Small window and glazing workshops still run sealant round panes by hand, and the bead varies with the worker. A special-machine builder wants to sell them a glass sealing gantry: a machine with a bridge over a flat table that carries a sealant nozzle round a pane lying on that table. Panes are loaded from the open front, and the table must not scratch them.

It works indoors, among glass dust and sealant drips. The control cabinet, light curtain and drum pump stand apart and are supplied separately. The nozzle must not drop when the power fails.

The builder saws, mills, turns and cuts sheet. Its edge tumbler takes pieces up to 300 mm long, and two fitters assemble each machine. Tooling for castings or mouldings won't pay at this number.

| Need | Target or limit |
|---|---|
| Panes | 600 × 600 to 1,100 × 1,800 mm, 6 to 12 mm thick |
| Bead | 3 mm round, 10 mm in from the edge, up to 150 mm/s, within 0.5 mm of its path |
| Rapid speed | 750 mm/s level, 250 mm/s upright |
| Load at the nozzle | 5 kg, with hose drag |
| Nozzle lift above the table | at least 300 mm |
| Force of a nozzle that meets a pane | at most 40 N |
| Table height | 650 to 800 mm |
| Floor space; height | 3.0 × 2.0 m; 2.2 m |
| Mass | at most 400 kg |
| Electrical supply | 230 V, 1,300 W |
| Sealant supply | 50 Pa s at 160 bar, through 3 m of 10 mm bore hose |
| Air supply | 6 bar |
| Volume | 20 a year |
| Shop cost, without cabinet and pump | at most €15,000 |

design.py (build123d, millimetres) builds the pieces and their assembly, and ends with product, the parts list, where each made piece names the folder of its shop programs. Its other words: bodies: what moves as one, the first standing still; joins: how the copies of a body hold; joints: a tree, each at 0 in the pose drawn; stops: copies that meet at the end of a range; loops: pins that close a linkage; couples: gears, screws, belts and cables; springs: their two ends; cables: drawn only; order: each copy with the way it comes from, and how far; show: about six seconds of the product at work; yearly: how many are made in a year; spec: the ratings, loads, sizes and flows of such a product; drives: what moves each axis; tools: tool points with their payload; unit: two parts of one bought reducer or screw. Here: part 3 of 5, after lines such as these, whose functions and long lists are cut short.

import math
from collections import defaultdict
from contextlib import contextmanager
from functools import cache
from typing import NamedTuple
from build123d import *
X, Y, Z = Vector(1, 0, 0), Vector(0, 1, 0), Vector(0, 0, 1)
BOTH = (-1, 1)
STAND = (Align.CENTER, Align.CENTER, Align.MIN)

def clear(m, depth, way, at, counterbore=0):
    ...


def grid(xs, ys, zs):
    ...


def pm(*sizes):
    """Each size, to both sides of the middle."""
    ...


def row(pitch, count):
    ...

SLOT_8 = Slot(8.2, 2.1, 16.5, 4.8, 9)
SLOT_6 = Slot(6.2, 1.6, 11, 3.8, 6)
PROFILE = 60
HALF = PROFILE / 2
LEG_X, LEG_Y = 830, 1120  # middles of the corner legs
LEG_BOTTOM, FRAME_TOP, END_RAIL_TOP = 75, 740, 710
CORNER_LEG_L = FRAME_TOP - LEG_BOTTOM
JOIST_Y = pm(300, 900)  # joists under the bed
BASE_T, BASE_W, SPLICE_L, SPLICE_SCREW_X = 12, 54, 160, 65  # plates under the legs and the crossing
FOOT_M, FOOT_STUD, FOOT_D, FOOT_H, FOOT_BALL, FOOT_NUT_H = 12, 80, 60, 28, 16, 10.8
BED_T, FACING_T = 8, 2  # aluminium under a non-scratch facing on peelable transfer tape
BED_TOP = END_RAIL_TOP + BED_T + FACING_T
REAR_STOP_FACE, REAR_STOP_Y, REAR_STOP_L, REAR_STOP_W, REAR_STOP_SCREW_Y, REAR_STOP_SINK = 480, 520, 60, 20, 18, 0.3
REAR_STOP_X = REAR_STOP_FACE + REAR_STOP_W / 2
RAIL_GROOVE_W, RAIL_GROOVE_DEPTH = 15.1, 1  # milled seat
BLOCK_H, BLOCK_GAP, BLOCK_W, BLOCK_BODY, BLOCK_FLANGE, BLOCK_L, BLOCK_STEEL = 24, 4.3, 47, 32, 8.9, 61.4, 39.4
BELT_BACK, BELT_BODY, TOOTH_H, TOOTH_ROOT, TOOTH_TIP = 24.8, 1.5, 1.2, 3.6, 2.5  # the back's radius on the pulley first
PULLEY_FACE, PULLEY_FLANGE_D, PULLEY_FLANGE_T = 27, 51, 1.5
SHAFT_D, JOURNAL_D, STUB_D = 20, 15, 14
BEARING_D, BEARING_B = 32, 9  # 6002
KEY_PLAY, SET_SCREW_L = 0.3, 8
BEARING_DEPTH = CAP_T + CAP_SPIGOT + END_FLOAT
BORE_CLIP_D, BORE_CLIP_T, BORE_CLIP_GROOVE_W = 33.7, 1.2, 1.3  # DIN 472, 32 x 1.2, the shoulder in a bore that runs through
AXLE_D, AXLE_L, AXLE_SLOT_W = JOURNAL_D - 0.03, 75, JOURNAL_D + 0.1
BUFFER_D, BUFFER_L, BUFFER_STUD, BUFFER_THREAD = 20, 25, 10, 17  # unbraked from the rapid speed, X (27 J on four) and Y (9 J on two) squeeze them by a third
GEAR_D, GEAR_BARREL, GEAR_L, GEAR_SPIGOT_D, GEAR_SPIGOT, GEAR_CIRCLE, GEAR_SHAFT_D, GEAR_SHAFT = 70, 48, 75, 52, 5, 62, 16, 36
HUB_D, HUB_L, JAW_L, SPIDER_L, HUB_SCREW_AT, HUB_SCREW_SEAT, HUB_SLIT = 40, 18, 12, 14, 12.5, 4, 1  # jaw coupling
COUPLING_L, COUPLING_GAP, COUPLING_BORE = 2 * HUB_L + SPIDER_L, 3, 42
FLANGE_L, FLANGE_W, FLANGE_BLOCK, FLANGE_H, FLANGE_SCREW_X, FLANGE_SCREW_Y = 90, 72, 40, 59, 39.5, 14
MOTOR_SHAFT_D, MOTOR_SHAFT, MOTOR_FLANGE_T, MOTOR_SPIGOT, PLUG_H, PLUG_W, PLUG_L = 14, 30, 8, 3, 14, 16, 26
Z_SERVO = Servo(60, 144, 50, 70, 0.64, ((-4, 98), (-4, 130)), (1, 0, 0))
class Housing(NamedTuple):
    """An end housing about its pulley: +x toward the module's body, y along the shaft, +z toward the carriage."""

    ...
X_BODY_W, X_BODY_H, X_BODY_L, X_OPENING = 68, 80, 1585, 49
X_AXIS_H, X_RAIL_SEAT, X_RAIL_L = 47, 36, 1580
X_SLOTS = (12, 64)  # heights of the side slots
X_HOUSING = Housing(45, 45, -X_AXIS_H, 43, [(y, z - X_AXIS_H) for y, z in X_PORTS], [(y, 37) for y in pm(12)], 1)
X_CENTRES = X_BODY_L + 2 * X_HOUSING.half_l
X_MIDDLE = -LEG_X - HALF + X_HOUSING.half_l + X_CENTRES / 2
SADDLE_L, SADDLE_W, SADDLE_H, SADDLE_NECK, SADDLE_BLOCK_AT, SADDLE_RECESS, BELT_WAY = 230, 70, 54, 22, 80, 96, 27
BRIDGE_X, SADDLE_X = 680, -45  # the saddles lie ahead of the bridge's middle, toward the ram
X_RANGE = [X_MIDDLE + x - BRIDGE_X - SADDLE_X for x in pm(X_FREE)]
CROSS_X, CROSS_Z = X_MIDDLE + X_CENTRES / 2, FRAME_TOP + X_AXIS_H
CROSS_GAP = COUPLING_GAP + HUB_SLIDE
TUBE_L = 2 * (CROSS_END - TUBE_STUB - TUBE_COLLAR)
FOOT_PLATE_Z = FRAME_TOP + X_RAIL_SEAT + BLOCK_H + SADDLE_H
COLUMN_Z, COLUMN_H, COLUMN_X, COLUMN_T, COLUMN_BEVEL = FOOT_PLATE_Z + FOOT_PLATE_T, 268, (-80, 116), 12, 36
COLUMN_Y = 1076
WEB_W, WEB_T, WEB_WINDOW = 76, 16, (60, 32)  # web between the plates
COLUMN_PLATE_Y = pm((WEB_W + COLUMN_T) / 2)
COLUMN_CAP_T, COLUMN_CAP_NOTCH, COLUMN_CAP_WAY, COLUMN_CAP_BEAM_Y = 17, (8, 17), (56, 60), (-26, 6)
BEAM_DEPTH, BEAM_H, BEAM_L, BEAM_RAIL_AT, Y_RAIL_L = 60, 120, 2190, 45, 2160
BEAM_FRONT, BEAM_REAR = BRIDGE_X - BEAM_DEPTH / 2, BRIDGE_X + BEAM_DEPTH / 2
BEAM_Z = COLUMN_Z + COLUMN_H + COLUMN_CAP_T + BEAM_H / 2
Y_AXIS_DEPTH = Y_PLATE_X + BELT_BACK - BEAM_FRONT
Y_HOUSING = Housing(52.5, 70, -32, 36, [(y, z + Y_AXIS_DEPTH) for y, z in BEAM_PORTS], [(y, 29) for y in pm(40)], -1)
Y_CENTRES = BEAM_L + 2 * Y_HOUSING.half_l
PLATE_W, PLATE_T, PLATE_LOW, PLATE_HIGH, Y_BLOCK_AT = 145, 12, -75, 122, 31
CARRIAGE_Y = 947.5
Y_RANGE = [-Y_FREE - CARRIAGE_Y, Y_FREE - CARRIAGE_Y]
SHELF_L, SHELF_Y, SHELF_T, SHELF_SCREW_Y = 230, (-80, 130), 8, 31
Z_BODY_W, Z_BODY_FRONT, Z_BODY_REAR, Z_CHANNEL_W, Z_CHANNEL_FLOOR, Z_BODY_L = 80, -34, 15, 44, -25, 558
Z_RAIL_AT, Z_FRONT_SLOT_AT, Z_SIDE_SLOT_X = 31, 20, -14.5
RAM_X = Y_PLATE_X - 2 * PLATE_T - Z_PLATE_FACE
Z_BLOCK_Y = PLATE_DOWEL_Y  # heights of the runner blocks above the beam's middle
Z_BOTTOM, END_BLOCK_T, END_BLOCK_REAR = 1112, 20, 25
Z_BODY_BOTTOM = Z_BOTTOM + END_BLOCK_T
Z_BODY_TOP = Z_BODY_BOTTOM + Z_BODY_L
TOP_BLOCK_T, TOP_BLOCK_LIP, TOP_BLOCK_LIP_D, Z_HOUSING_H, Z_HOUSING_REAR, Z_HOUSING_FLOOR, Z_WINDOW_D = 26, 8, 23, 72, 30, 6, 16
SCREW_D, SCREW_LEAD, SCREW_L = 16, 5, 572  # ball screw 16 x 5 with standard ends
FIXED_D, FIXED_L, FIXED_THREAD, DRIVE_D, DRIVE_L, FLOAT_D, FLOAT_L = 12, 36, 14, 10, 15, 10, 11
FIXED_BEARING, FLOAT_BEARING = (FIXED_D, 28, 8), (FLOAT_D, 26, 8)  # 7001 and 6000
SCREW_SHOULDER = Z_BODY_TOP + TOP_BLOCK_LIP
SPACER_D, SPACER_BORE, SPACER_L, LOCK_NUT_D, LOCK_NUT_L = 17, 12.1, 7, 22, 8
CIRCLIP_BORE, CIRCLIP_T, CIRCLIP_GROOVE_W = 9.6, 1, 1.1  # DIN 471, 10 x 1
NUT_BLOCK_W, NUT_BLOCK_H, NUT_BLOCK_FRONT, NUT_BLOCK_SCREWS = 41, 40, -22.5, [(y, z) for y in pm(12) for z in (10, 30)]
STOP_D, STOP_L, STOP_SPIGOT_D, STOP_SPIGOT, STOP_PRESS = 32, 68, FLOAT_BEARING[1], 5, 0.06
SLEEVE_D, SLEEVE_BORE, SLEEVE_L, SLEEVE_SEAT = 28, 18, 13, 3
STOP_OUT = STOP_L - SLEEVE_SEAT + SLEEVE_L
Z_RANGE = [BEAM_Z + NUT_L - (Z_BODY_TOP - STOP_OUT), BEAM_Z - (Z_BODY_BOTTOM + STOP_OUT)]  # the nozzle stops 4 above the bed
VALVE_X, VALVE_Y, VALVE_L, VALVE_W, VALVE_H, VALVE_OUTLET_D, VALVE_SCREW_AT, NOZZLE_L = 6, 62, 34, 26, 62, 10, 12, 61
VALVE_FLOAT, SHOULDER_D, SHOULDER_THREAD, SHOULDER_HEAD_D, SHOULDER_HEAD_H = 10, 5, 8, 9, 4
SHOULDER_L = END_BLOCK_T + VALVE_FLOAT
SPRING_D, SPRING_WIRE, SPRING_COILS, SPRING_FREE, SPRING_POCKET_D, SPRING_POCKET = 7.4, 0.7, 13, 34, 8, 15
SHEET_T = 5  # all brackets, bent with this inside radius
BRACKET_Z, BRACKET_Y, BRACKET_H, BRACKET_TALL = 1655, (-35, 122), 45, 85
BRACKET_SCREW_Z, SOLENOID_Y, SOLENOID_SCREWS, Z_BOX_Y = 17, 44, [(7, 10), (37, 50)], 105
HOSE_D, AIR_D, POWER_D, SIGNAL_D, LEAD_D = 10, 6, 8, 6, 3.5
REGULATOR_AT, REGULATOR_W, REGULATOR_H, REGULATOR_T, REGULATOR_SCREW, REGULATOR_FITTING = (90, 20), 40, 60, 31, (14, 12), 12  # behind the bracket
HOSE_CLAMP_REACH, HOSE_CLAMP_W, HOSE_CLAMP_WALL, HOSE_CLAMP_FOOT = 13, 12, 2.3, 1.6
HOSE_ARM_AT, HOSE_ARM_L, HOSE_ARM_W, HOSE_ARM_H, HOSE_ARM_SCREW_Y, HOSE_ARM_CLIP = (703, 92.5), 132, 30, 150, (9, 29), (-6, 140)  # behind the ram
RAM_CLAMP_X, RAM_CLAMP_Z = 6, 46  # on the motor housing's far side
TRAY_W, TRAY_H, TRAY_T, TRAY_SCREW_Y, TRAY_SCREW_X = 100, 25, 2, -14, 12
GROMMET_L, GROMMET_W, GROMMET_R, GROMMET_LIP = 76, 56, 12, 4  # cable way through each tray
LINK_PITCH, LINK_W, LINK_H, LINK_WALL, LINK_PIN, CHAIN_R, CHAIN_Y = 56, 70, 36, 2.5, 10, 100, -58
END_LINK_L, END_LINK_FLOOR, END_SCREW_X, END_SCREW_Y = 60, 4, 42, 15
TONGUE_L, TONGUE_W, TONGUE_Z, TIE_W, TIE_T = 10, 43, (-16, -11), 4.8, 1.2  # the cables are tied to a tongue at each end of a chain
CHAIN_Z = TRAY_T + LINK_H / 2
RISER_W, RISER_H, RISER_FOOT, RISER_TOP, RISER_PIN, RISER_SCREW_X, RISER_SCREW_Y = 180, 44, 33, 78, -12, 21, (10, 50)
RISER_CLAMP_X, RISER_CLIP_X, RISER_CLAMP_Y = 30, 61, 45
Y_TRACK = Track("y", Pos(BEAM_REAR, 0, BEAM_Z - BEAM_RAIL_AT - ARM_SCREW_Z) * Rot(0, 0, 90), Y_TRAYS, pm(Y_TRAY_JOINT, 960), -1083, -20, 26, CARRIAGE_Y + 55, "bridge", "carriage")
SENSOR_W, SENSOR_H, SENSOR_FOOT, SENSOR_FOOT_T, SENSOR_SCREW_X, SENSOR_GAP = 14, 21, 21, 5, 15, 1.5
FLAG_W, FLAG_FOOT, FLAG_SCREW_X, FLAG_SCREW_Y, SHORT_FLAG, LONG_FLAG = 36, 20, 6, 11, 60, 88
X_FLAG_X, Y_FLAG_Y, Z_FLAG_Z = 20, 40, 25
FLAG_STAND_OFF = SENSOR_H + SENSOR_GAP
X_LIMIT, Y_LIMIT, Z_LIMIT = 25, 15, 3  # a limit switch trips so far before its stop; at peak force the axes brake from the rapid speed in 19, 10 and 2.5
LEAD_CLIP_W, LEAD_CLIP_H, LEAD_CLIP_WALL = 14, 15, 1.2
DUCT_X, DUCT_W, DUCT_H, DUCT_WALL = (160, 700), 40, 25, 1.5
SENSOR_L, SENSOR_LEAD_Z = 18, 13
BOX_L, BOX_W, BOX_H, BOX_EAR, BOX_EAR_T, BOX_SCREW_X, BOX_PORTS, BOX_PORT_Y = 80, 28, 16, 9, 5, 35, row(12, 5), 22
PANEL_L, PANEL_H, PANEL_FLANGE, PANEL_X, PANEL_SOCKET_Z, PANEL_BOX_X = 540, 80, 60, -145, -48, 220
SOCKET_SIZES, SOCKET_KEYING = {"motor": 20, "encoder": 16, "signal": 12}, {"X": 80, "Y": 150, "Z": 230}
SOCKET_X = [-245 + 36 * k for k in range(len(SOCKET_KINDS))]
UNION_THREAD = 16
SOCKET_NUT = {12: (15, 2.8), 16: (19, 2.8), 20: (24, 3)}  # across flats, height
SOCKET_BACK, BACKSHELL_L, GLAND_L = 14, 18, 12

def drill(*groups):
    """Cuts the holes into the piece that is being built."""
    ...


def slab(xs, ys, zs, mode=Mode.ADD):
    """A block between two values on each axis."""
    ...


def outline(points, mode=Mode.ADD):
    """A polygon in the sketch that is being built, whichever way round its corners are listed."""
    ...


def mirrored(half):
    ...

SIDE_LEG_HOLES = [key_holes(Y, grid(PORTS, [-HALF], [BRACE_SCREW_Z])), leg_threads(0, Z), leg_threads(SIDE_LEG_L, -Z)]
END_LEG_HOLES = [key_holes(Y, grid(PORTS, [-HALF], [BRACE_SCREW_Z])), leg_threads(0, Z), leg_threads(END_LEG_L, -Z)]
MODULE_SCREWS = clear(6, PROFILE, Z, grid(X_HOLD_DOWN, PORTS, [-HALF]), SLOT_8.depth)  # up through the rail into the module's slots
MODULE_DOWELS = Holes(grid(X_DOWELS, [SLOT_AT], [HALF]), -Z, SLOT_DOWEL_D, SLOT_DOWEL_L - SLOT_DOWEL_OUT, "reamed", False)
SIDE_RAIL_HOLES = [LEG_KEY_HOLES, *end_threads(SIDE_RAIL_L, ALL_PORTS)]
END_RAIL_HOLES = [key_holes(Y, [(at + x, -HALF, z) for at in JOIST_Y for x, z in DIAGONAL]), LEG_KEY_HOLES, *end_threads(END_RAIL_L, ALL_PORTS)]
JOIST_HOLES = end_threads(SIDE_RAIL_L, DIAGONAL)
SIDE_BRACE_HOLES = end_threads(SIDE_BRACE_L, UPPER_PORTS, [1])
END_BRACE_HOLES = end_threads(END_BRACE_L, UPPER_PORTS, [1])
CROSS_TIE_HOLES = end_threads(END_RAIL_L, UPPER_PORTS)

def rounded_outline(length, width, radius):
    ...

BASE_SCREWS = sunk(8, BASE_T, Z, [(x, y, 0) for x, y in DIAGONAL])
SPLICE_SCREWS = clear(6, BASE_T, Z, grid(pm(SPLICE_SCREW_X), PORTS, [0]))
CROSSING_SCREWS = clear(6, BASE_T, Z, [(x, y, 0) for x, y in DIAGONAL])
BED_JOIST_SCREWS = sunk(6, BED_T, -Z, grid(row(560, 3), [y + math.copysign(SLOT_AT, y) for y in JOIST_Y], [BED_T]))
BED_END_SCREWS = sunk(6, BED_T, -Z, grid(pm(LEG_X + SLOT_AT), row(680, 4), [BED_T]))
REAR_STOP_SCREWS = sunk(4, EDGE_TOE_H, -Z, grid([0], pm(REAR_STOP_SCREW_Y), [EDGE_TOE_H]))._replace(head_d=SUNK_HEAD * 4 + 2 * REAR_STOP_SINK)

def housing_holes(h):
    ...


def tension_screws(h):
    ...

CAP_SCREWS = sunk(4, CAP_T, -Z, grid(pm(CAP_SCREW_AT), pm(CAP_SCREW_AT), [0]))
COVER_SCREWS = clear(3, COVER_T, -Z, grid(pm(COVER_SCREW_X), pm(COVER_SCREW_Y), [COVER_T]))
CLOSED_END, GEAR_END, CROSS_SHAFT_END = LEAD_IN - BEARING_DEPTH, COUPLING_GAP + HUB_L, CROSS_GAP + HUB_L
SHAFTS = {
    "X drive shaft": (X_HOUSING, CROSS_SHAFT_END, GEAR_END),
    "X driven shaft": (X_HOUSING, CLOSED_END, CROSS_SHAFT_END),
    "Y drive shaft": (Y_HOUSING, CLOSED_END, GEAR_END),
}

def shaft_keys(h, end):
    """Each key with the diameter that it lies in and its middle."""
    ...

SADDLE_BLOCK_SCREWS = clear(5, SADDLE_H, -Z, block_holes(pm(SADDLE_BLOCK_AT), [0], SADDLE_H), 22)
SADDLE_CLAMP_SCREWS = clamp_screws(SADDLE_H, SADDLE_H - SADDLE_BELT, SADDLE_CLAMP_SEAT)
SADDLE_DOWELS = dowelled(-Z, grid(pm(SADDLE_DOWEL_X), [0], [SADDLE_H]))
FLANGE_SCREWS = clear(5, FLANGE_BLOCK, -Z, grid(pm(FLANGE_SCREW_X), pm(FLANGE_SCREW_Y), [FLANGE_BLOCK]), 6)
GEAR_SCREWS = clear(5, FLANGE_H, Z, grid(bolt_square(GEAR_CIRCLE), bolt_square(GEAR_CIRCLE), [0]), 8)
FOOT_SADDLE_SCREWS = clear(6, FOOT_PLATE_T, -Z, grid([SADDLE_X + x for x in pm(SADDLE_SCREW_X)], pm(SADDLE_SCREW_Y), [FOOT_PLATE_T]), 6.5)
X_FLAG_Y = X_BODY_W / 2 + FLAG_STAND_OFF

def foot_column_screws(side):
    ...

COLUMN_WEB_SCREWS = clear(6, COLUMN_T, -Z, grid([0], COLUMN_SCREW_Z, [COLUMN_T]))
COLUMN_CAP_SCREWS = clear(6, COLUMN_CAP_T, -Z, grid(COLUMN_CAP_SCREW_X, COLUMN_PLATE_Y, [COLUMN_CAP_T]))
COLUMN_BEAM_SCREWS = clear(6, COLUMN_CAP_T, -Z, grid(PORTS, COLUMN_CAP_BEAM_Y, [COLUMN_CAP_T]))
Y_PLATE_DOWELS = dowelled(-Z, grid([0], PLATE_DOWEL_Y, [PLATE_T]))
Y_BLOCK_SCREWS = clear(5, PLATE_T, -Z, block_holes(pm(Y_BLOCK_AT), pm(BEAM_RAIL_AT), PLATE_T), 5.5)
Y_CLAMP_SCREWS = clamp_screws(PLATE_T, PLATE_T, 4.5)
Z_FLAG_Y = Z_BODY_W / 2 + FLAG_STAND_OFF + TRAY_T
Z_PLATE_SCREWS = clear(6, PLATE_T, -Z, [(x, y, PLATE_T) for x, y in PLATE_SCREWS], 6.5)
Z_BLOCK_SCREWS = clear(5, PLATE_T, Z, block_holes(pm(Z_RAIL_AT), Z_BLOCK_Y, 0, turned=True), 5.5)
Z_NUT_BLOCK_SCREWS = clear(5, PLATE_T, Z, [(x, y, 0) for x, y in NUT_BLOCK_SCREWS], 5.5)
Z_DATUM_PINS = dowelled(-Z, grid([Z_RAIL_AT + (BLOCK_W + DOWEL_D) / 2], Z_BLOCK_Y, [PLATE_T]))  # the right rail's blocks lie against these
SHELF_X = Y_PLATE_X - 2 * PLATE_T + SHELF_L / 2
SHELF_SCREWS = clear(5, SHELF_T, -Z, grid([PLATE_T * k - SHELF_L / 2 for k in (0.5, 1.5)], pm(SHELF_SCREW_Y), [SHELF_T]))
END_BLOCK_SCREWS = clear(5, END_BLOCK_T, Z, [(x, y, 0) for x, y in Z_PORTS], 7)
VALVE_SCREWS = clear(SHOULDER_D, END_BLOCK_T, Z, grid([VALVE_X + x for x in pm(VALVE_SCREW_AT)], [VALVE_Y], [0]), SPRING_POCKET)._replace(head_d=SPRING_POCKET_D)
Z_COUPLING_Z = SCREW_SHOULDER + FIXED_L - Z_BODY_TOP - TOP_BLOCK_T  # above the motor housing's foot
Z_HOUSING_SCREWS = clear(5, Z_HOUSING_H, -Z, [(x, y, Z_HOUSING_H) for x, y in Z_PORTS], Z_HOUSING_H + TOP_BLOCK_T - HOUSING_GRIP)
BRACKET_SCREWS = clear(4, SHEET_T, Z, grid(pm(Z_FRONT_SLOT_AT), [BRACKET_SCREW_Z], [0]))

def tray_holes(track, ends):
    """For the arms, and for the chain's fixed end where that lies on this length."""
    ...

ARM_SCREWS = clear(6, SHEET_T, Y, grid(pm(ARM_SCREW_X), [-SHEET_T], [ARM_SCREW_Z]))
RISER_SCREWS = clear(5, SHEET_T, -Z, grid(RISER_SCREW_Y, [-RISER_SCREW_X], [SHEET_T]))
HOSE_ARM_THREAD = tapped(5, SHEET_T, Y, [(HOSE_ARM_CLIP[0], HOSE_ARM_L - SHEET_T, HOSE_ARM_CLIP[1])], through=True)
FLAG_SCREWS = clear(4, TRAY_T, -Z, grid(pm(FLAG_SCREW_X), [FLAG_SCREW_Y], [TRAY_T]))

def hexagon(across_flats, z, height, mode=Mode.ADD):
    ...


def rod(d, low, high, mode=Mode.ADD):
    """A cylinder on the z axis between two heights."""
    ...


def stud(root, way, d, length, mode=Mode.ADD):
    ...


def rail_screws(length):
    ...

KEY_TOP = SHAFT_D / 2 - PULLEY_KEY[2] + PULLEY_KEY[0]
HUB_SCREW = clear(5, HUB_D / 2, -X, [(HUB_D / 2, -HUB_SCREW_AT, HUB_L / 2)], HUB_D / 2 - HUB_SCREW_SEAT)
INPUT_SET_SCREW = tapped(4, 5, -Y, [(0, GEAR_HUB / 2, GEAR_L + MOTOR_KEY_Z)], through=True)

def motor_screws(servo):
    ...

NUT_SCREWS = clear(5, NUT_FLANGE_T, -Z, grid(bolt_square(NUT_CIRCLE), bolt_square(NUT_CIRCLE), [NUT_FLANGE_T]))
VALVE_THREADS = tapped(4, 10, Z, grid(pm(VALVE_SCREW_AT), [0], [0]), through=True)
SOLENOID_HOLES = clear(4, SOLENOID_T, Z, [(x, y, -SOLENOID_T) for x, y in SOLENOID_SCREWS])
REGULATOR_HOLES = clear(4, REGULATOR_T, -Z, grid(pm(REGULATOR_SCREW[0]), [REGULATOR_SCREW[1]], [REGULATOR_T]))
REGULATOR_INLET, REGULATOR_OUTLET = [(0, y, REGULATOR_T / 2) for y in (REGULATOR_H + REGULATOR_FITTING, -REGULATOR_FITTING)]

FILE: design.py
@cache
def make_regulator():
    """The sealant runs down through it; the bonnet holds the spring and its setting screw, which a nut locks."""
    bonnet_d, bonnet_l, pad_t = 26, 20, 2
    with BuildPart() as regulator:
        slab(pm(REGULATOR_W / 2), (0, REGULATOR_H), (pad_t, REGULATOR_T))
        fillet(regulator.edges().filter_by(Axis.Y), 2)
        slab(pm(REGULATOR_W / 2 - 2), (0, 2 * REGULATOR_SCREW[1]), (0, pad_t))  # the mounting pad
        stud(REGULATOR_OUTLET, Y, 14, REGULATOR_H + 2 * REGULATOR_FITTING)
        for d, length in ((bonnet_d, bonnet_l), (13, bonnet_l + 5), (8, bonnet_l + 10)):
            stud((0, REGULATOR_H - bonnet_d / 2 - 2, REGULATOR_T), Z, d, length)
        stud(REGULATOR_OUTLET, Y, 6, REGULATOR_H + 2 * REGULATOR_FITTING, Mode.SUBTRACT)
        drill(REGULATOR_HOLES)
    return regulator.part


HOSE_CLAMP_HOLE = clear(5, HOSE_CLAMP_FOOT, -Z, [(0, 0, HOSE_CLAMP_FOOT)])
HOSE_CLAMP_EYE = (HOSE_CLAMP_REACH, 0, HOSE_D / 2 + HOSE_CLAMP_WALL)


@cache
def make_hose_clamp():
    with BuildPart() as clip:
        slab((-HOSE_CLAMP_W / 2, HOSE_CLAMP_REACH), pm(HOSE_CLAMP_W / 2), (0, HOSE_CLAMP_FOOT))
        with Locations(Plane(HOSE_CLAMP_EYE, z_dir=Y)):
            Cylinder(HOSE_D / 2 + HOSE_CLAMP_WALL, HOSE_CLAMP_W)
            Cylinder(HOSE_D / 2, HOSE_CLAMP_W, mode=Mode.SUBTRACT)
        drill(HOSE_CLAMP_HOLE)
    return clip.part


# ================================================================ bought: energy chain, switches and connectors
LINK_BAR, LINK_BAR_L, LINK_PLAY = 3.5, 20, 0.2


def link_cheeks(outer, pin, end, top=LINK_H / 2):
    """A pair of side plates from a pin to x = end: the outer pair has the eyes, the inner pair the pins."""
    face = LINK_W / 2 if outer else LINK_W / 2 - LINK_WALL - LINK_PLAY
    for side in BOTH:
        slab((pin, end), (side * face, side * (face - LINK_WALL)), (-LINK_H / 2, top))
        stud((pin, side * face, 0), -side * Y, LINK_H, LINK_WALL)
        if outer:
            stud((pin, side * face, 0), -side * Y, LINK_PIN + LINK_PLAY, LINK_WALL, Mode.SUBTRACT)
        else:
            stud((pin, side * face, 0), side * Y, LINK_PIN, LINK_WALL)


@cache
def make_chain_link():
    middle, inside = LINK_PITCH / 2, LINK_W / 2 - LINK_WALL - LINK_PLAY
    with BuildPart() as link:
        link_cheeks(False, 0, middle + 6)
        link_cheeks(True, LINK_PITCH, middle - 6)
        for side in BOTH:
            slab((middle - 6, middle + 6), (side * inside, side * LINK_W / 2), pm(LINK_H / 2))
            slab((middle - LINK_BAR_L / 2, middle + LINK_BAR_L / 2), pm(inside), (side * LINK_H / 2, side * (LINK_H / 2 - LINK_BAR)))
    return link.part


END_LINK_SCREWS = clear(5, END_LINK_FLOOR, -Z, grid([-END_SCREW_X], pm(END_SCREW_Y), [END_LINK_FLOOR - LINK_H / 2]))


@cache
def make_end_link(outer):
    with BuildPart() as link:
        link_cheeks(outer, 0, TONGUE_L - END_LINK_L, -LINK_PIN / 2)
        slab((TONGUE_L - END_LINK_L, -LINK_H / 2 - 6), pm(LINK_W / 2), (-LINK_H / 2, END_LINK_FLOOR - LINK_H / 2))
        slab((-END_LINK_L, TONGUE_L - END_LINK_L), pm(TONGUE_W / 2), TONGUE_Z)
        drill(END_LINK_SCREWS)
    return link.part


@cache
def make_cable_tie(half_width, half_height):
    """Drawn tight round the tongue and the cables that lie on it."""
    loop = mirrored([(TONGUE_W / 2, TONGUE_Z[0]), (TONGUE_W / 2, TONGUE_Z[1]), (half_width, -half_height + 2), (half_width, half_height - 2), (half_width - 3, half_height)])
    with BuildPart() as tie:
        with BuildSketch(Plane.YZ):
            outline(loop)
            offset(amount=TIE_T, kind=Kind.INTERSECTION)
            with Locations((0, half_height)):
                Rectangle(7, 5, align=(Align.CENTER, Align.MIN))
            outline(loop, Mode.SUBTRACT)
        extrude(amount=TIE_W / 2, both=True)
    return tie.part


@cache
def make_grommet():
    with BuildPart() as grommet:
        extrude(rounded_outline(GROMMET_L, GROMMET_W, GROMMET_R), TRAY_T, dir=Z)
        for z in (-1.5, TRAY_T):
            extrude(Plane.XY.offset(z) * rounded_outline(GROMMET_L + 2 * GROMMET_LIP, GROMMET_W + 2 * GROMMET_LIP, GROMMET_R + GROMMET_LIP), 1.5, dir=Z)
        extrude(rounded_outline(GROMMET_L - 4, GROMMET_W - 4, GROMMET_R - 2), 2 * TRAY_T, both=True, mode=Mode.SUBTRACT)
    return grommet.part


@cache
def make_lead_clip():
    """An adhesive base with a gate round the leads, which run along x."""
    with BuildPart() as clip:
        slab(pm(9.5), pm(LEAD_CLIP_W / 2 + LEAD_CLIP_WALL), (0, LEAD_CLIP_WALL))
        slab(pm(2.5), pm(LEAD_CLIP_W / 2 + LEAD_CLIP_WALL), (0, LEAD_CLIP_H + 2 * LEAD_CLIP_WALL))
        slab(pm(2.5), pm(LEAD_CLIP_W / 2), (LEAD_CLIP_WALL, LEAD_CLIP_WALL + LEAD_CLIP_H), Mode.SUBTRACT)
    return clip.part


@cache
def make_wiring_duct():
    with BuildPart() as duct:
        slab(DUCT_X, pm(DUCT_W / 2), (0, DUCT_H))
        slab(DUCT_X, pm(DUCT_W / 2 - DUCT_WALL), (DUCT_WALL, DUCT_H - DUCT_WALL), Mode.SUBTRACT)
    return duct.part


SENSOR_SCREWS = clear(4, SENSOR_FOOT_T, -Z, grid(pm(SENSOR_SCREW_X), [0], [SENSOR_FOOT_T]))


@cache
def make_sensor():
    """Senses at its top; the lead leaves toward +y."""
    with BuildPart() as sensor:
        extrude(rounded_outline(2 * SENSOR_FOOT, SENSOR_W, 3), SENSOR_FOOT_T, dir=Z)
        extrude(rounded_outline(SENSOR_L, SENSOR_W, 1), SENSOR_H, dir=Z)
        drill(SENSOR_SCREWS)
    return sensor.part


BOX_SCREWS = clear(4, BOX_EAR_T, -Z, grid(pm(BOX_SCREW_X), [0], [BOX_EAR_T]))


@cache
def make_distributor():
    """Four leads and the trunk plug in along its +y side; the trunk's socket is drawn like the others"""
    with BuildPart() as box:
        extrude(rounded_outline(BOX_L, BOX_W, 3), BOX_EAR_T, dir=Z)
        extrude(rounded_outline(BOX_L - 2 * BOX_EAR - 1, BOX_W, 2), BOX_H, dir=Z)
        for x in BOX_PORTS:
            stud((x, 0, BOX_H / 2), Y, 9, BOX_PORT_Y)
        drill(BOX_SCREWS)
    return box.part


def add_bulkhead(m):
    """The barrel of a socket or union: its collar lies on the panel at z = 0, and the cabinet's side is +z."""
    rod(m, -SHEET_T - SOCKET_BACK, 20)
    hexagon(SOCKET_NUT[m][0], 0, 4)
    rod(m - 4, 8, 20, Mode.SUBTRACT)


@cache
def make_union(bore):
    with BuildPart() as union:
        add_bulkhead(UNION_THREAD)
        Hole(bore / 2)
    return union.part


@cache
def make_socket(axis, kind):
    """A sealed backshell covers the contacts, and its gland grips the cable."""
    m, shell = SOCKET_SIZES[kind], -SHEET_T - SOCKET_BACK - BACKSHELL_L
    with BuildPart() as socket:
        add_bulkhead(m)
        rod(m - 2, shell, 0)
        hexagon(0.75 * m, shell - GLAND_L, GLAND_L)
        for angle in (0, SOCKET_KEYING[axis]):
            with Locations(Rot(0, 0, angle) * Pos(0, m / 2 - 2.25, 8)):
                Box(2, 2.5, 12, align=STAND)
    return socket.part


# ================================================================ layout: where each copy sits, what it moves with, and the order of assembly
PLACES, BODIES, JOINS, STEPS = defaultdict(list), defaultdict(list), [], [[]]


def listed(vector):
    return [round(size, 3) + 0.0 for size in Vector(vector)]


def point(place, at):
    return (place * Pos(Vector(at))).position


def way(place, direction):
    return point(place, direction) - place.position


def facing(origin, z_dir, x_dir=None):
    return Location(Plane(origin, x_dir=x_dir, z_dir=z_dir))


def copy(piece, place, body):
    PLACES[piece].append(place)
    BODIES[body].append(f"{piece}-{len(PLACES[piece])}")
    return BODIES[body][-1]


def step(copies, come_from=None, travel=0, **how):
    STEPS[-1].append({"put": copies, **({"from": listed(come_from), "travel": travel} if travel else {}), **how})


def put(piece, place, body, come_from=None, travel=0, **how):
    name = copy(piece, place, body)
    step([name], come_from, travel, **how)
    return name


def put_unit(parts, place, come_from=None, travel=0):
    """The parts of one bought unit, each with its body."""
    names = [copy(piece, place, body) for piece, body in parts]
    step(names, come_from, travel)
    return names


@contextmanager
def group(name, come_from, travel, **how):
    """What is put inside is built aside, and then goes in as one."""
    STEPS.append([])
    yield
    steps = STEPS.pop()
    STEPS[-1].append({"group": name, "steps": steps})
    step([f"@{name}"], come_from, travel, **how)


def from_behind(holes):
    return holes._replace(at=[Vector(at) + holes.way * holes.depth for at in holes.at], way=-holes.way)


def screws(head, m, length, place, holes, body, stand_off=0):
    seats = [place * facing(Vector(at) + holes.way * (holes.head_depth - stand_off), -holes.way) for at in holes.at]
    step([copy(f"{head} screw M{m}x{length}", at, body) for at in seats], way(place, -holes.way), length + holes.head_depth + 5)


def dowels(piece, place, holes, into, body):
    for at in holes.at:
        pin = place * facing(Vector(at) + holes.way * holes.depth, -holes.way)
        JOINS.append([put(piece, pin, body, way(pin, Z), holes.depth + 7), into, "press"])


def slot_nuts(slot, m, place, holes, along, body):
    """A hammer nut in the slot behind each hole: dropped in and turned a quarter."""
    for at in holes.at:
        under_lips = place * facing(Vector(at) + holes.way * (holes.depth + slot.lip), -holes.way, along)
        out = way(under_lips, Z)
        put(f"Hammer nut {int(slot.opening)} M{m}", under_lips, body, out, 12, turn={"at": listed(under_lips.position), "axis": listed(out), "angle": 90})


def put_on_slot(piece, place, holes, slot, m, length, body, along=X, head="Cap"):
    slot_nuts(slot, m, place, holes, along, body)
    name = put(piece, place, body, way(place, -holes.way), 30)
    screws(head, m, length, place, holes, body)
    return name


def member(piece, place, holes):
    """A frame member, with a connecting screw standing in each of its tapped ports."""
    name = put(piece, place, "frame")
    for ports in holes:
        if ports.kind == "port":
            screws("Button", 8, 20, place, ports, "frame", stand_off=SLOT_8.lip)
    return name


# ---------------------------------------------------------------- frame and bed
ACROSS = Rot(0, 0, 90)
BRACE_Z, JOIST_Z = LEG_BOTTOM + HALF, END_RAIL_TOP - HALF
CORNER_LEGS = [Pos(x, y, LEG_BOTTOM) for x in pm(LEG_X) for y in pm(LEG_Y)]
SIDE_LEGS = {side: Pos(0, side * LEG_Y, LEG_BOTTOM) for side in BOTH}
END_LEGS = {side: Pos(side * LEG_X, 0, LEG_BOTTOM) * ACROSS for side in BOTH}
SIDE_RAILS = {side: Pos(0, side * LEG_Y, FRAME_TOP - HALF) for side in BOTH}


def end_frame(side):
    member("End rail", Pos(side * LEG_X, 0, JOIST_Z) * ACROSS, END_RAIL_HOLES)
    with group(f"end leg {side:+}", Y, LEG_Y + PROFILE):
        member("End leg", END_LEGS[side], END_LEG_HOLES[-1:])

def build_frame():
    end_frame(-1)
    for y in sorted(JOIST_Y, key=abs):
        with group(f"joist {y:+}", math.copysign(1, y) * Y, LEG_Y + PROFILE - abs(y)):
            member("Joist", Pos(0, y, JOIST_Z), JOIST_HOLES)
    with group("rear end", Y, 2 * LEG_Y):
        end_frame(1)
    step([copy("Corner leg", at, "frame") for at in CORNER_LEGS], -Z, 2 * PROFILE)
    for side in BOTH:
        with group(f"side {side:+}", Z, CORNER_LEG_L + 10):
            rail = member("Side rail", SIDE_RAILS[side], SIDE_RAIL_HOLES)
            if side < 0:
                dowels("Slot dowel", SIDE_RAILS[side], MODULE_DOWELS, rail, "frame")
            with group(f"side leg {side:+}", X, LEG_X + PROFILE):
                member("Side leg", SIDE_LEGS[side], SIDE_LEG_HOLES[-1:])
    with group("cross tie", -Z, PROFILE + 10):
        member("Cross tie", Pos(0, 0, BRACE_Z) * ACROSS, CROSS_TIE_HOLES)
    for side in BOTH:  # each brace has its screws toward the outer leg
        for y in row(LEG_Y, 3):
            with group(f"side brace {side:+} {y:+.0f}", -Z, PROFILE + 10):
                member("Side brace", Pos(side * LEG_X / 2, y, BRACE_Z) * Rot(0, 0, 90 - 90 * side), SIDE_BRACE_HOLES)
        for x in pm(LEG_X):
            with group(f"end brace {side:+} {x:+}", -Z, PROFILE + 10):
                member("End brace", Pos(x, side * LEG_Y / 2, BRACE_Z) * Rot(0, 0, 90 * side), END_BRACE_HOLES)
    crossing = Pos(0, 0, LEG_BOTTOM - BASE_T)
    slot_nuts(SLOT_8, 6, crossing, CROSSING_SCREWS, Y, "frame")
    put_on_slot("Crossing plate", crossing, SPLICE_SCREWS, SLOT_8, 6, 20, "frame")
    screws("Cap", 6, 20, crossing, CROSSING_SCREWS, "frame")
    for k, at in enumerate([*CORNER_LEGS, *SIDE_LEGS.values(), *END_LEGS.values()]):
        base = at * Pos(0, 0, -BASE_T)
        if k < len(CORNER_LEGS):
            put("Corner base", base, "frame", -Z, 20)
        else:
            put_on_slot("Splice base", base, SPLICE_SCREWS, SLOT_8, 6, 20, "frame")
        screws("Sunk", 8, 30, base, BASE_SCREWS, "frame")
        with group(f"foot {k + 1}", -Z, FOOT_STUD):
            put_unit([("Foot stud", "frame"), ("Foot base", "frame")], at * Pos(0, 0, FOOT_H - LEG_BOTTOM))
            put("Nut M12", base * Pos(0, 0, -FOOT_NUT_H), "frame", Z, FOOT_STUD)
    bed = Pos(0, 0, END_RAIL_TOP)
    slot_nuts(SLOT_8, 6, bed, BED_END_SCREWS, Y, "frame")
    plate = put_on_slot("Bed plate", bed, BED_JOIST_SCREWS, SLOT_8, 6, 16, "frame", head="Sunk")
    screws("Sunk", 6, 16, bed, BED_END_SCREWS, "frame")
    JOINS.append([put("Bed facing", bed * Pos(0, 0, BED_T), "frame", Z, 40), plate, "glue"])
    rear_stop = Pos(REAR_STOP_X, REAR_STOP_Y, BED_TOP)
    put("Rear stop", rear_stop, "frame", Z, 20)
    screws("Sunk", 4, 12, rear_stop, REAR_STOP_SCREWS, "frame", stand_off=-REAR_STOP_SINK)


# ---------------------------------------------------------------- belt axes
class BeltAxis(NamedTuple):
    """Its place lies midway between the pulleys, with x toward the drive and z toward the carriage."""

    letter: str
    place: Location
    housing: Housing
    centres: float
    carriage: float
    base: str
    mover: str

    def end(self, side):
        return self.place * Pos(side * self.centres / 2, 0, 0) * Rot(0, 0, 90 + 90 * side)

    def spindle(self, side):
        """Along a pulley's shaft, with z toward its gearhead's side."""
        return self.end(side) * facing((0, 0, 0), self.housing.drive_side * Y, -self.housing.drive_side * X)


X_AXES = {side: BeltAxis("X", Pos(X_MIDDLE, side * LEG_Y, CROSS_Z), X_HOUSING, X_CENTRES, BRIDGE_X + SADDLE_X - X_MIDDLE, "frame", "bridge") for side in BOTH}
Y_AXIS = BeltAxis("Y", facing((BEAM_FRONT + Y_AXIS_DEPTH, 0, BEAM_Z), -X, -Y), Y_HOUSING, Y_CENTRES, -CARRIAGE_Y, "bridge", "carriage")
SHAFT_OF, BODY_OF = {}, {}


def guide(piece, length, place, body, blocks, mover):
    """A rail with its screws, and its runner blocks slid on from the +x end."""
    put(piece, place, body, way(place, Z), 50)
    screws("Cap", 4, 16, place, rail_screws(length), body)
    for at in sorted(blocks):
        put("Runner block", place * Pos(at, 0, 0), mover, way(place, X), length / 2 - at + BLOCK_L)


def bearing(size, place, body, turning, come_from, travel):
    """Returns the inner ring."""
    return put_unit([(f"Bearing {size} inner", turning), (f"Bearing {size} outer", body)], place, come_from, travel)[0]


def shaft_key(spindle, key, d, middle, body):
    width, length, depth = key
    put(f"Key {width}x{length}", spindle * facing((0, d / 2 - depth, middle), Y, Z), body, way(spindle, Y), 10)


@contextmanager
def end_housing(piece, axis, side):
    """A housing is fitted out aside, gets its buffers, and is screwed to the module's body."""
    h, body, place = axis.housing, axis.base, axis.end(side)
    with group(f"{piece.lower()} {len(PLACES[piece]) + 1}", way(place, -X), BUFFER_L + 15):
        yield put(piece, place, body)
        step([copy("Buffer", place * facing((h.half_l, y, z), X), body) for y, z in h.buffers], way(place, X), 15)
    screws("Cap", 5, 80, place, housing_holes(h)["body"], body)


def housing_face(axis, side, out):
    return axis.spindle(side) * facing((0, 0, out * axis.housing.half_w), out * Z, X)


def housing_cap(piece, face, body):
    put(piece, face, body, way(face, Z), 45)
    screws("Sunk", 4, 12, face, CAP_SCREWS, body)


def drive_unit(axis, shaft, turning):
    h, body, spindle, ends = axis.housing, axis.base, axis.spindle(1), SHAFTS[shaft][1:]
    with end_housing(f"{axis.letter} housing", axis, 1) as housing:
        put("Pulley", spindle, turning, way(axis.place, Z), h.high + PULLEY_FLANGE_D)
        with group(f"keyed shaft {len(PLACES['Pulley'])}", way(spindle, Z), 2 * h.half_w + 40):
            SHAFT_OF[shaft] = put(shaft, spindle, turning)
            shaft_key(spindle, *shaft_keys(h, ends[1])[0], turning)
        put("Set screw M4x8", spindle * facing((0, KEY_TOP + SET_SCREW_L, 0), Y), turning, way(spindle, Y), h.high)
        for out, end in zip(BOTH, ends):
            face = housing_face(axis, 1, out)
            shoulder = face * Pos(0, 0, -BEARING_DEPTH - BEARING_B)
            JOINS.append([put("Bore circlip", shoulder * Pos(0, 0, -BORE_CLIP_T), body, way(face, Z), 60), housing, "snap"])
            JOINS.append([bearing(6002, shoulder, body, turning, way(face, Z), 60), SHAFT_OF[shaft], "press"])
            housing_cap("Bearing cap" if end == CLOSED_END else "Shaft cap", face, body)


def return_unit(axis, turning):
    """The tension screws' heads stay open to a key at the module's end."""
    h, body, spindle = axis.housing, axis.base, axis.spindle(-1)
    with end_housing(f"{axis.letter} return housing", axis, -1):
        put_unit([("Idler hub", body), ("Idler pulley", turning)], spindle, way(axis.place, Z), h.high + PULLEY_FLANGE_D)
        put("Idler axle", spindle, body, way(spindle, Z), h.half_w + AXLE_L)
        screws("Cap", 6, 50, axis.end(-1), tension_screws(h), body)
        for out in BOTH:
            housing_cap("Bearing cap", housing_face(axis, -1, out), body)


def belt_and_carriage(axis, piece, place, holes, length):
    """With the idler let forward, the belt is slack enough to be clamped to the carriage before that is set down on its blocks."""
    up = way(place, Z)
    with group(f"carriage {len(PLACES['Belt clamp']) + 1}", up, 40):
        carriage = put(piece, place, axis.mover)
        put("Belt clamp", axis.place * Pos(axis.carriage, 0, BELT_BACK), axis.mover, -up, 30)
        screws("Cap", 4, length, place, holes, axis.mover)
    put(f"{axis.letter} belt", axis.place, axis.base, in_place="threaded")
    for side in BOTH:
        cover = axis.end(side) * Pos(0, 0, axis.housing.high)
        put("Housing cover", cover, axis.base, up, 10)
        screws("Button", 3, 8, cover, COVER_SCREWS, axis.base)
    return carriage


def coupling_hub(bore, place, shaft, body, travel=30):
    with group(f"hub {bore}.{len(PLACES[f'Coupling hub {bore}']) + 1}", way(place, Z), travel):
        JOINS.append([put(f"Coupling hub {bore}", place, body), shaft, "clamp"])
        screws("Cap", 5, 16, place, HUB_SCREW, body)


FAR_HUB = Pos(0, 0, COUPLING_L) * Rot(0, 180, 0)
CROSS_COUPLINGS = {side: facing((CROSS_X, side * (LEG_Y - X_HOUSING.half_w - CROSS_GAP), CROSS_Z), -side * Y, Z) for side in BOTH}


def geared_drive(axis, servo, shaft, turning, motor_turn):
    face, body, rotor = axis.spindle(1) * Pos(0, 0, axis.housing.half_w), axis.base, f"{axis.letter.lower()} rotor"
    coupling, gear, out = face * Pos(0, 0, COUPLING_GAP), face * Pos(0, 0, FLANGE_H), way(face, Z)
    motor = gear * Pos(0, 0, GEAR_L) * Rot(0, 0, motor_turn)
    shaft_key(axis.spindle(1), *shaft_keys(axis.housing, GEAR_END)[1], turning)
    coupling_hub(STUB_D, coupling, SHAFT_OF[shaft], turning)
    put("Coupling spider", coupling * Pos(0, 0, HUB_L), turning, out, 20)
    with group(f"{axis.letter} gearhead", out, 50):
        output, turned = copy("Gearhead output", gear, turning), motor * Pos(0, 0, -GEAR_L)
        step([copy("Gearhead case", gear, body), copy("Gearhead adapter", turned, body), copy("Gearhead input", turned, rotor), output])
        coupling_hub(GEAR_SHAFT_D, coupling * FAR_HUB, output, turning, 40)
        put("Gear flange", face, body, -out, 60)
        screws("Cap", 5, 60, face, GEAR_SCREWS, body)
    screws("Cap", 5, 45, face, FLANGE_SCREWS, body)
    put_unit([(f"{axis.letter} motor", body), (f"{axis.letter} motor rotor", rotor)], motor, out, 40)
    screws("Cap", 5, 16, motor, motor_screws(servo), body)
    put("Set screw M4x5", turned * facing(INPUT_SET_SCREW.at[0], Y), rotor, way(turned, Y), 30)
    return motor


def x_module(side):
    """The right module's slot drops over two dowels. The left one is slid inward along its rail's top; its screws are tightened last, with the bridge run to each end."""
    axis, name = X_AXES[side], "right" if side < 0 else "left"
    body = axis.place * Pos(0, 0, -X_AXIS_H)
    saddle = body * Pos(axis.carriage, 0, X_RAIL_SEAT + BLOCK_H)
    shaft = "X drive shaft" if side < 0 else "X driven shaft"
    with group(f"{name} module", Z if side < 0 else Y, 30):
        BODY_OF[name] = put("X body", body, "frame")
        guide("X rail", X_RAIL_L, body * Pos(0, 0, X_RAIL_SEAT), "frame", [axis.carriage + x for x in pm(SADDLE_BLOCK_AT)], "bridge")
        drive_unit(axis, shaft, "x shaft")
        coupling_hub(STUB_D, CROSS_COUPLINGS[side], SHAFT_OF[shaft], "x shaft")  # loosened to set the bridge square
        return_unit(axis, f"{name} return")
        slide = belt_and_carriage(axis, "Saddle", saddle, SADDLE_CLAMP_SCREWS, 30)
        screws("Cap", 5, 40, saddle, SADDLE_BLOCK_SCREWS, "bridge")
        dowels("Dowel", saddle, SADDLE_DOWELS, slide, "bridge")
        slot_nuts(SLOT_8, 6, SIDE_RAILS[side], MODULE_SCREWS, X, "frame")
    screws("Cap", 6, 60, SIDE_RAILS[side], MODULE_SCREWS, "frame")


def cross_shaft():
    """It is plugged into the right module and propped on the bed until the left one meets it. The jaw couplings take up what is out of line."""
    with group("cross shaft", Y, 30):
        tube = put("Cross tube", facing((CROSS_X, 0, CROSS_Z), Y, -X), "x shaft")
        for side in BOTH:
            stub = put("Cross stub", facing((CROSS_X, side * TUBE_L / 2, CROSS_Z), side * Y, -side * X), "x shaft", side * Y, 35)
            JOINS.append([stub, tube, "weld"])
            coupling_hub(STUB_D, CROSS_COUPLINGS[side] * FAR_HUB, stub, "x shaft")
            put("Coupling spider", CROSS_COUPLINGS[side] * Pos(0, 0, HUB_L), "x shaft", side * Y, 20)


# ---------------------------------------------------------------- bridge
FOOT_PLATES = {side: Pos(BRIDGE_X, side * LEG_Y, FOOT_PLATE_Z) for side in BOTH}
COLUMN_CAPS = {side: Pos(BRIDGE_X, side * COLUMN_Y, COLUMN_Z + COLUMN_H + COLUMN_CAP_T / 2) * Rot(90 - 90 * side, 0, 0) * Pos(0, 0, -COLUMN_CAP_T / 2) for side in BOTH}
Y_PLATE = Y_AXIS.place * Pos(Y_AXIS.carriage, 0, BELT_BACK)
Z_PLATE = Y_PLATE * Pos(0, 0, PLATE_T)
SHELF = Pos(SHELF_X, CARRIAGE_Y, BEAM_Z + PLATE_HIGH)


def column(side):
    name, middle = "Right" if side < 0 else "Left", side * COLUMN_Y
    with group(f"{name.lower()} column", Z, 80):
        put("Column web", facing((BRIDGE_X - WEB_T / 2, middle, COLUMN_Z), X, Y), "bridge")
        for y in COLUMN_PLATE_Y:
            plate = facing((BRIDGE_X, middle + y + COLUMN_T / 2, COLUMN_Z), -Y, X)
            put("Column plate", plate, "bridge", math.copysign(1, y) * Y, 20)
            screws("Cap", 6, 25, plate, COLUMN_WEB_SCREWS if y < 0 else from_behind(COLUMN_WEB_SCREWS), "bridge")
        put(f"{name} foot plate", FOOT_PLATES[side], "bridge", -Z, 20)
        screws("Cap", 6, 25, FOOT_PLATES[side], foot_column_screws(side), "bridge")
        if side < 0:
            flag("Short flag", FOOT_PLATES[side] * facing((X_FLAG_X, X_FLAG_Y, 0), -Z, -X), "bridge")
    screws("Cap", 6, 20, FOOT_PLATES[side], FOOT_SADDLE_SCREWS, "bridge")


def y_module():
    face = Y_AXIS.place * Pos(0, 0, Y_AXIS_DEPTH)
    with group("y module", Z, 30):
        BODY_OF["bridge"] = put("Bridge beam", face, "bridge")
        for y in pm(BEAM_RAIL_AT):
            guide("Y rail", Y_RAIL_L, face * Pos(0, y, -RAIL_GROOVE_DEPTH), "bridge", [Y_AXIS.carriage + x for x in pm(Y_BLOCK_AT)], "carriage")
        drive_unit(Y_AXIS, "Y drive shaft", "y drive")
        return_unit(Y_AXIS, "y return")
        plate = belt_and_carriage(Y_AXIS, "Y plate", Y_PLATE, Y_CLAMP_SCREWS, 20)
        screws("Cap", 5, 16, Y_PLATE, Y_BLOCK_SCREWS, "carriage")
        dowels("Dowel", Y_PLATE, Y_PLATE_DOWELS, plate, "carriage")
        for side in BOTH:
            put_on_slot("Column cap", COLUMN_CAPS[side], COLUMN_BEAM_SCREWS if side < 0 else from_behind(COLUMN_BEAM_SCREWS), SLOT_8, 6, 25, "bridge", along=Y)
    for side in BOTH:
        screws("Cap", 6, 30, COLUMN_CAPS[side], COLUMN_CAP_SCREWS if side > 0 else from_behind(COLUMN_CAP_SCREWS), "bridge")


# ---------------------------------------------------------------- ram
RAM = Pos(RAM_X, CARRIAGE_Y, 0)
Z_MOTOR = RAM * Pos(0, 0, Z_BODY_TOP + TOP_BLOCK_T + Z_HOUSING_H) * ACROSS
VALVE = RAM * Pos(VALVE_X, VALVE_Y, Z_BODY_BOTTOM)
BRACKET = RAM * facing((Z_BODY_FRONT - SHEET_T, 0, BRACKET_Z), X, Y)
PILOT_VALVE = BRACKET * Pos(SOLENOID_Y, 0, 0)
REGULATOR = BRACKET * Pos(*REGULATOR_AT, SHEET_T)
HOSE_ARM = Pos(HOSE_ARM_AT[0], CARRIAGE_Y + HOSE_ARM_AT[1], SHELF.position.Z + SHELF_T)
SPRINGS = [RAM * facing((x, y, Z_BOTTOM + SPRING_POCKET), -Z) for x, y, _ in VALVE_SCREWS.at]
RAM_CLAMP = RAM * facing((RAM_CLAMP_X, Z_BODY_W / 2, Z_BODY_TOP + TOP_BLOCK_T + RAM_CLAMP_Z), Y, Z)
Z_BOX = BRACKET * facing((Z_BOX_Y, BRACKET_TALL / 2, 0), -Z, Y)


def z_stop(place, block):
    tube = put("Stop tube", place, "ram", way(place, Z), 15)
    sleeve = put("Stop sleeve", place * Pos(0, 0, STOP_L - SLEEVE_SEAT), "ram", way(place, Z), 15)
    JOINS.extend([[tube, block, "press"], [sleeve, tube, "press"]])


def z_slide():
    """Built on the bench, where a driver reaches all its screws. The runner blocks are on their rails when the plate is screwed to them;
    the nut block, the bearing block and the end block are tightened with the slide run to each end, so that the screw lines them up."""
    middle, nut = Z_BODY_BOTTOM + Z_BODY_L / 2, RAM * Pos(0, 0, BEAM_Z + NUT_BLOCK_H)
    rails = [RAM * facing((Z_BODY_REAR - RAIL_GROOVE_DEPTH, y, middle), X, Z) for y in pm(Z_RAIL_AT)]
    BODY_OF["ram"] = put("Z body", RAM * Pos(0, 0, middle), "ram")
    for at in rails:
        put("Z rail", at, "ram", X, 20)
        screws("Cap", 4, 16, at, rail_screws(Z_BODY_L), "ram")
    with group("ball screw", X, 70):
        put("Nut block", RAM * Pos(0, 0, BEAM_Z), "carriage")
        screw = copy("Ball screw", RAM * Pos(0, 0, SCREW_SHOULDER), "z screw")
        step([screw, copy("Ball nut", nut, "carriage")], Z, 160)
        screws("Cap", 5, 20, nut, NUT_SCREWS, "carriage")
    for end, z in zip(BOTH, Z_BLOCK_Y):
        at = BEAM_Z + z - middle
        step([copy("Runner block", rail * Pos(at, 0, 0), "carriage") for rail in rails], end * Z, Z_BODY_L / 2 - end * at + BLOCK_L)
    top, bottom = RAM * Pos(0, 0, Z_BODY_TOP), RAM * Pos(0, 0, Z_BOTTOM)
    with group("bearing block", Z, 2 * STOP_OUT):
        z_stop(top * Rot(180, 0, 0), put("Z bearing block", top, "ram"))
    for k in range(2):
        bearing(7001, RAM * Pos(0, 0, SCREW_SHOULDER + k * FIXED_BEARING[2]), "ram", "z screw", Z, 60)
    spacer = RAM * Pos(0, 0, SCREW_SHOULDER + 2 * FIXED_BEARING[2])
    put("Shim ring", spacer, "ram", Z, 45)
    put("Screw spacer", spacer, "z screw", Z, 45)
    put("Screw lock nut", spacer * Pos(0, 0, SPACER_L), "z screw", Z, 40)
    housing = top * Pos(0, 0, TOP_BLOCK_T)
    put("Z motor housing", housing, "ram", Z, 45)
    screws("Cap", 5, 80, housing, Z_HOUSING_SCREWS, "ram")
    with group("end block", -Z, STOP_OUT + 30):
        z_stop(bottom * Pos(0, 0, END_BLOCK_T), put("Z end block", bottom, "ram"))
        put_unit([("Sealant valve", "valve"), ("Valve needle", "needle")], VALVE, Z, NOZZLE_L + 10)
        step([copy("Float spring", at, "ram") for at in SPRINGS], -Z, SPRING_POCKET + 5)
        step([copy("Shoulder screw", VALVE * facing(at, -Z), "valve") for at in VALVE_THREADS.at], -Z, SHOULDER_L + SHOULDER_THREAD + 5)
    screws("Cap", 5, 25, bottom, END_BLOCK_SCREWS, "ram")
    floating = RAM * Pos(0, 0, SCREW_SHOULDER - SCREW_L - FLOAT_BEARING[2])
    bearing(6000, floating, "ram", "z screw", -Z, 25)
    JOINS.append([put("Circlip", floating * Pos(0, 0, -CIRCLIP_T), "z screw", -Z, 15), screw, "snap"])
    with group("z plate", X, 20):
        dowels("Dowel", Z_PLATE, Z_DATUM_PINS, put("Z plate", Z_PLATE, "carriage"), "carriage")
    for holes in (Z_BLOCK_SCREWS, Z_NUT_BLOCK_SCREWS):
        screws("Cap", 5, 16, Z_PLATE, holes, "carriage")
    coupling = housing * Pos(0, 0, Z_COUPLING_Z) * Rot(0, 0, 180)
    coupling_hub(DRIVE_D, coupling, screw, "z screw", 60)
    put("Coupling spider", coupling * Pos(0, 0, HUB_L), "z screw", Z, 45)
    with group("z motor", Z, 45):
        rotor = copy("Z motor rotor", coupling * Pos(0, 0, Z_HOUSING_H - Z_COUPLING_Z), "z screw")
        step([copy("Z motor", Z_MOTOR, "ram"), rotor])
        coupling_hub(MOTOR_SHAFT_D, coupling * FAR_HUB, rotor, "z screw", 35)
    screws("Cap", 5, 20, Z_MOTOR, motor_screws(Z_SERVO), "ram")


def ram():
    with group("z slide", -X, 25):
        z_slide()
    screws("Cap", 6, 16, Z_PLATE, Z_PLATE_SCREWS, "carriage")
    switches(Z_SENSORS, SLOT_6, "ram")
    flag("Short flag", Z_PLATE * facing((-Z_FLAG_Y, Z_FLAG_Z, PLATE_T), Z, -Y), "carriage")
    put_on_slot("Valve bracket", BRACKET, BRACKET_SCREWS, SLOT_6, 4, 10, "ram", along=Y, head="Button")
    put("Pilot valve", PILOT_VALVE, "ram", -X, 20)
    screws("Cap", 4, 25, PILOT_VALVE, SOLENOID_HOLES, "ram")
    put("Distributor", Z_BOX, "ram", -X, 20)
    screws("Cap", 4, 10, Z_BOX, BOX_SCREWS, "ram")
    put("Sealant regulator", REGULATOR, "ram", X, 20)
    screws("Cap", 4, 35, REGULATOR, REGULATOR_HOLES, "ram")
    with group("shelf", Z, 100):
        put("Chain shelf", SHELF, "carriage")
        flag("Long flag", facing((BEAM_REAR + FLAG_STAND_OFF, CARRIAGE_Y + Y_FLAG_Y, SHELF.position.Z), -Z, Y), "carriage")
    screws("Cap", 5, 16, SHELF, SHELF_SCREWS, "carriage")


# ---------------------------------------------------------------- energy chains
LINK_BEND = 2 * math.degrees(math.asin(LINK_PITCH / 2 / CHAIN_R))


def chain_pins(track, travel=0):
    """The pins along the lower run, round the loop and back along the upper run, with the axis moved by travel."""

    def on_path(length, loop):
        angle = min(max(length - loop, 0) / CHAIN_R, math.pi)
        straight = min(length, loop) - max(length - loop - math.pi * CHAIN_R, 0)
        return track.first_pin + straight + CHAIN_R * math.sin(angle), CHAIN_Z + CHAIN_R * (1 - math.cos(angle))

    loop = track.links * LINK_PITCH / 2
    for _ in range(12):
        length, pins = 0, [on_path(0, loop)]
        for _ in range(track.links):
            length += LINK_PITCH
            for _ in range(4):
                length += LINK_PITCH - math.dist(on_path(length, loop), pins[-1])
            pins.append(on_path(length, loop))
        loop += (track.riser + RISER_PIN + travel - pins[-1][0]) / 2
    return pins


def chain_headings(track, travel=0):
    pins = chain_pins(track, travel)
    return [math.degrees(math.atan2(max(b[1] - a[1], 0), b[0] - a[0])) for a, b in zip(pins, pins[1:])]


def chain_bends(track, travel=0):
    headings = chain_headings(track, travel)
    return [after - before for before, after in zip([0] + headings, headings)]


def link_places(track):
    return [track.place * Pos(x, CHAIN_Y, z) * Rot(0, -heading, 0) for (x, z), heading in zip(chain_pins(track), chain_headings(track))]


def end_link_places(track):
    pins = chain_pins(track)
    return [track.place * Pos(x, CHAIN_Y, z) for x, z in (pins[0], pins[-1])]


def link_body(track, k):
    return f"{track.name} link {k + 1}" if k >= 0 else track.base


def riser_place(track):
    return track.place * Pos(track.riser, 0, CHAIN_Z + 2 * CHAIN_R - LINK_H / 2 - RISER_H) * ACROSS


def energy_chain(track):
    for x in track.arms:
        put_on_slot("Tray arm", track.place * Pos(x, 0, 0), ARM_SCREWS, SLOT_8, 6, 12, track.base)
    troughs = []
    for name, ends in track.trays.items():
        troughs.append(put(name, track.place, track.base, way(track.place, -Y), TRAY_W + 20))
        screws("Button", 4, 6, track.place, tray_holes(track, ends)[0], track.base)
    JOINS.append([put("Grommet", track.place * Pos(track.cable_way, CHAIN_Y, 0), track.base, Z, 30), troughs[0], "snap"])
    put("Chain riser", riser_place(track), track.mover, Z, 20)
    screws("Button", 5, 12, riser_place(track), RISER_SCREWS, track.mover)
    fixed, moving = end_link_places(track)
    ends = [put("Fixed end link", fixed, track.base, Z, 40)]
    screws("Button", 5, 12, fixed, END_LINK_SCREWS, track.base)
    step([copy("Nut M5", fixed * facing((x, y, z - END_LINK_FLOOR - TRAY_T), -Z), track.base) for x, y, z in END_LINK_SCREWS.at], -Z, 12)
    ends.append(put("Moving end link", moving, track.mover, Z, 20))
    screws("Button", 5, 10, moving, END_LINK_SCREWS, track.mover)
    links = [copy("Chain link", at, link_body(track, k)) for k, at in enumerate(link_places(track))]
    for first in range(2):
        step(links[first::2], in_place="threaded")  # the links come snapped together and are laid in as one length
    for end, place, body in zip(ends, (fixed, moving), (track.base, track.mover)):
        JOINS.append([put(f"{track.name.upper()} cable tie", place * Pos(TONGUE_L / 2 - END_LINK_L, 0, 0), body, in_place="tied"), end, "tie"])


# ---------------------------------------------------------------- switches and connectors: a limit at each end and a home switch for each axis
HOME, Y_BOX_AT = 70, -800


def switch_travels(ends, limit):
    """Where the axis stands when its flag's middle is over each switch; the flag's edge trips it. All switches slide in their slots."""
    shift = FLAG_W / 2 - limit
    return [ends[0] - shift, ends[1] - HOME, ends[1] + shift]


X_SENSORS = [facing((BRIDGE_X + X_FLAG_X + at, X_BODY_W / 2 - LEG_Y, FRAME_TOP + X_SLOTS[1]), Y, X) for at in switch_travels(X_RANGE, X_LIMIT)[::-1]]
Y_SENSORS = [facing((BEAM_REAR, CARRIAGE_Y + Y_FLAG_Y + at, BEAM_Z + BEAM_RAIL_AT), X, -Y) for at in switch_travels(Y_RANGE, Y_LIMIT)]

Z_SENSORS = [RAM * facing((Z_SIDE_SLOT_X, Z_BODY_W / 2, BEAM_Z + Z_FLAG_Z - at), Y, Z) for at in switch_travels(Z_RANGE, Z_LIMIT)]
PANEL = Pos(PANEL_X, JOIST_Y[0] - HALF, JOIST_Z - HALF)
X_BOX = PANEL * facing((PANEL_BOX_X, 0, PANEL_SOCKET_Z), -Y, X)
Y_BOX = facing((BEAM_REAR, Y_BOX_AT, BEAM_Z + BEAM_RAIL_AT), X, -Y)
SOCKETS = [PANEL * facing((x, SHEET_T, PANEL_SOCKET_Z), Y, X) for x in SOCKET_X]
DUCT = facing((0, JOIST_Y[0] - HALF, JOIST_Z), -Y, X)
LEAD_CLIPS = {
    "right": [facing((x, X_BODY_W / 2 - LEG_Y, FRAME_TOP + 38), Y, X) for x in row(400, 3)],
    "bridge": [facing((BEAM_REAR, 200 + y, BEAM_Z + 9), X, Y) for y in row(400, 4)],
    "ram": [RAM * facing((7.5, Z_BODY_W / 2, Z_BODY_BOTTOM + Z_BODY_L / 2), Y, Z)],
}
RISER_CLAMP, RISER_CLIP = (riser_place(Y_TRACK) * Pos(x, RISER_CLAMP_Y, RISER_H) * Rot(0, 0, turn) for x, turn in ((RISER_CLAMP_X, 180), (RISER_CLIP_X, 0)))
ARM_CLIP = HOSE_ARM * facing(HOSE_ARM_THREAD.at[0], -Y, X)


def switches(places, slot, body):
    for at in places:
        put_on_slot("Proximity switch", at, SENSOR_SCREWS, slot, 4, 10, body)


def flag(piece, place, body):
    put(piece, place, body, way(place, Z), 20)
    screws("Button", 4, 8, place, FLAG_SCREWS, body)
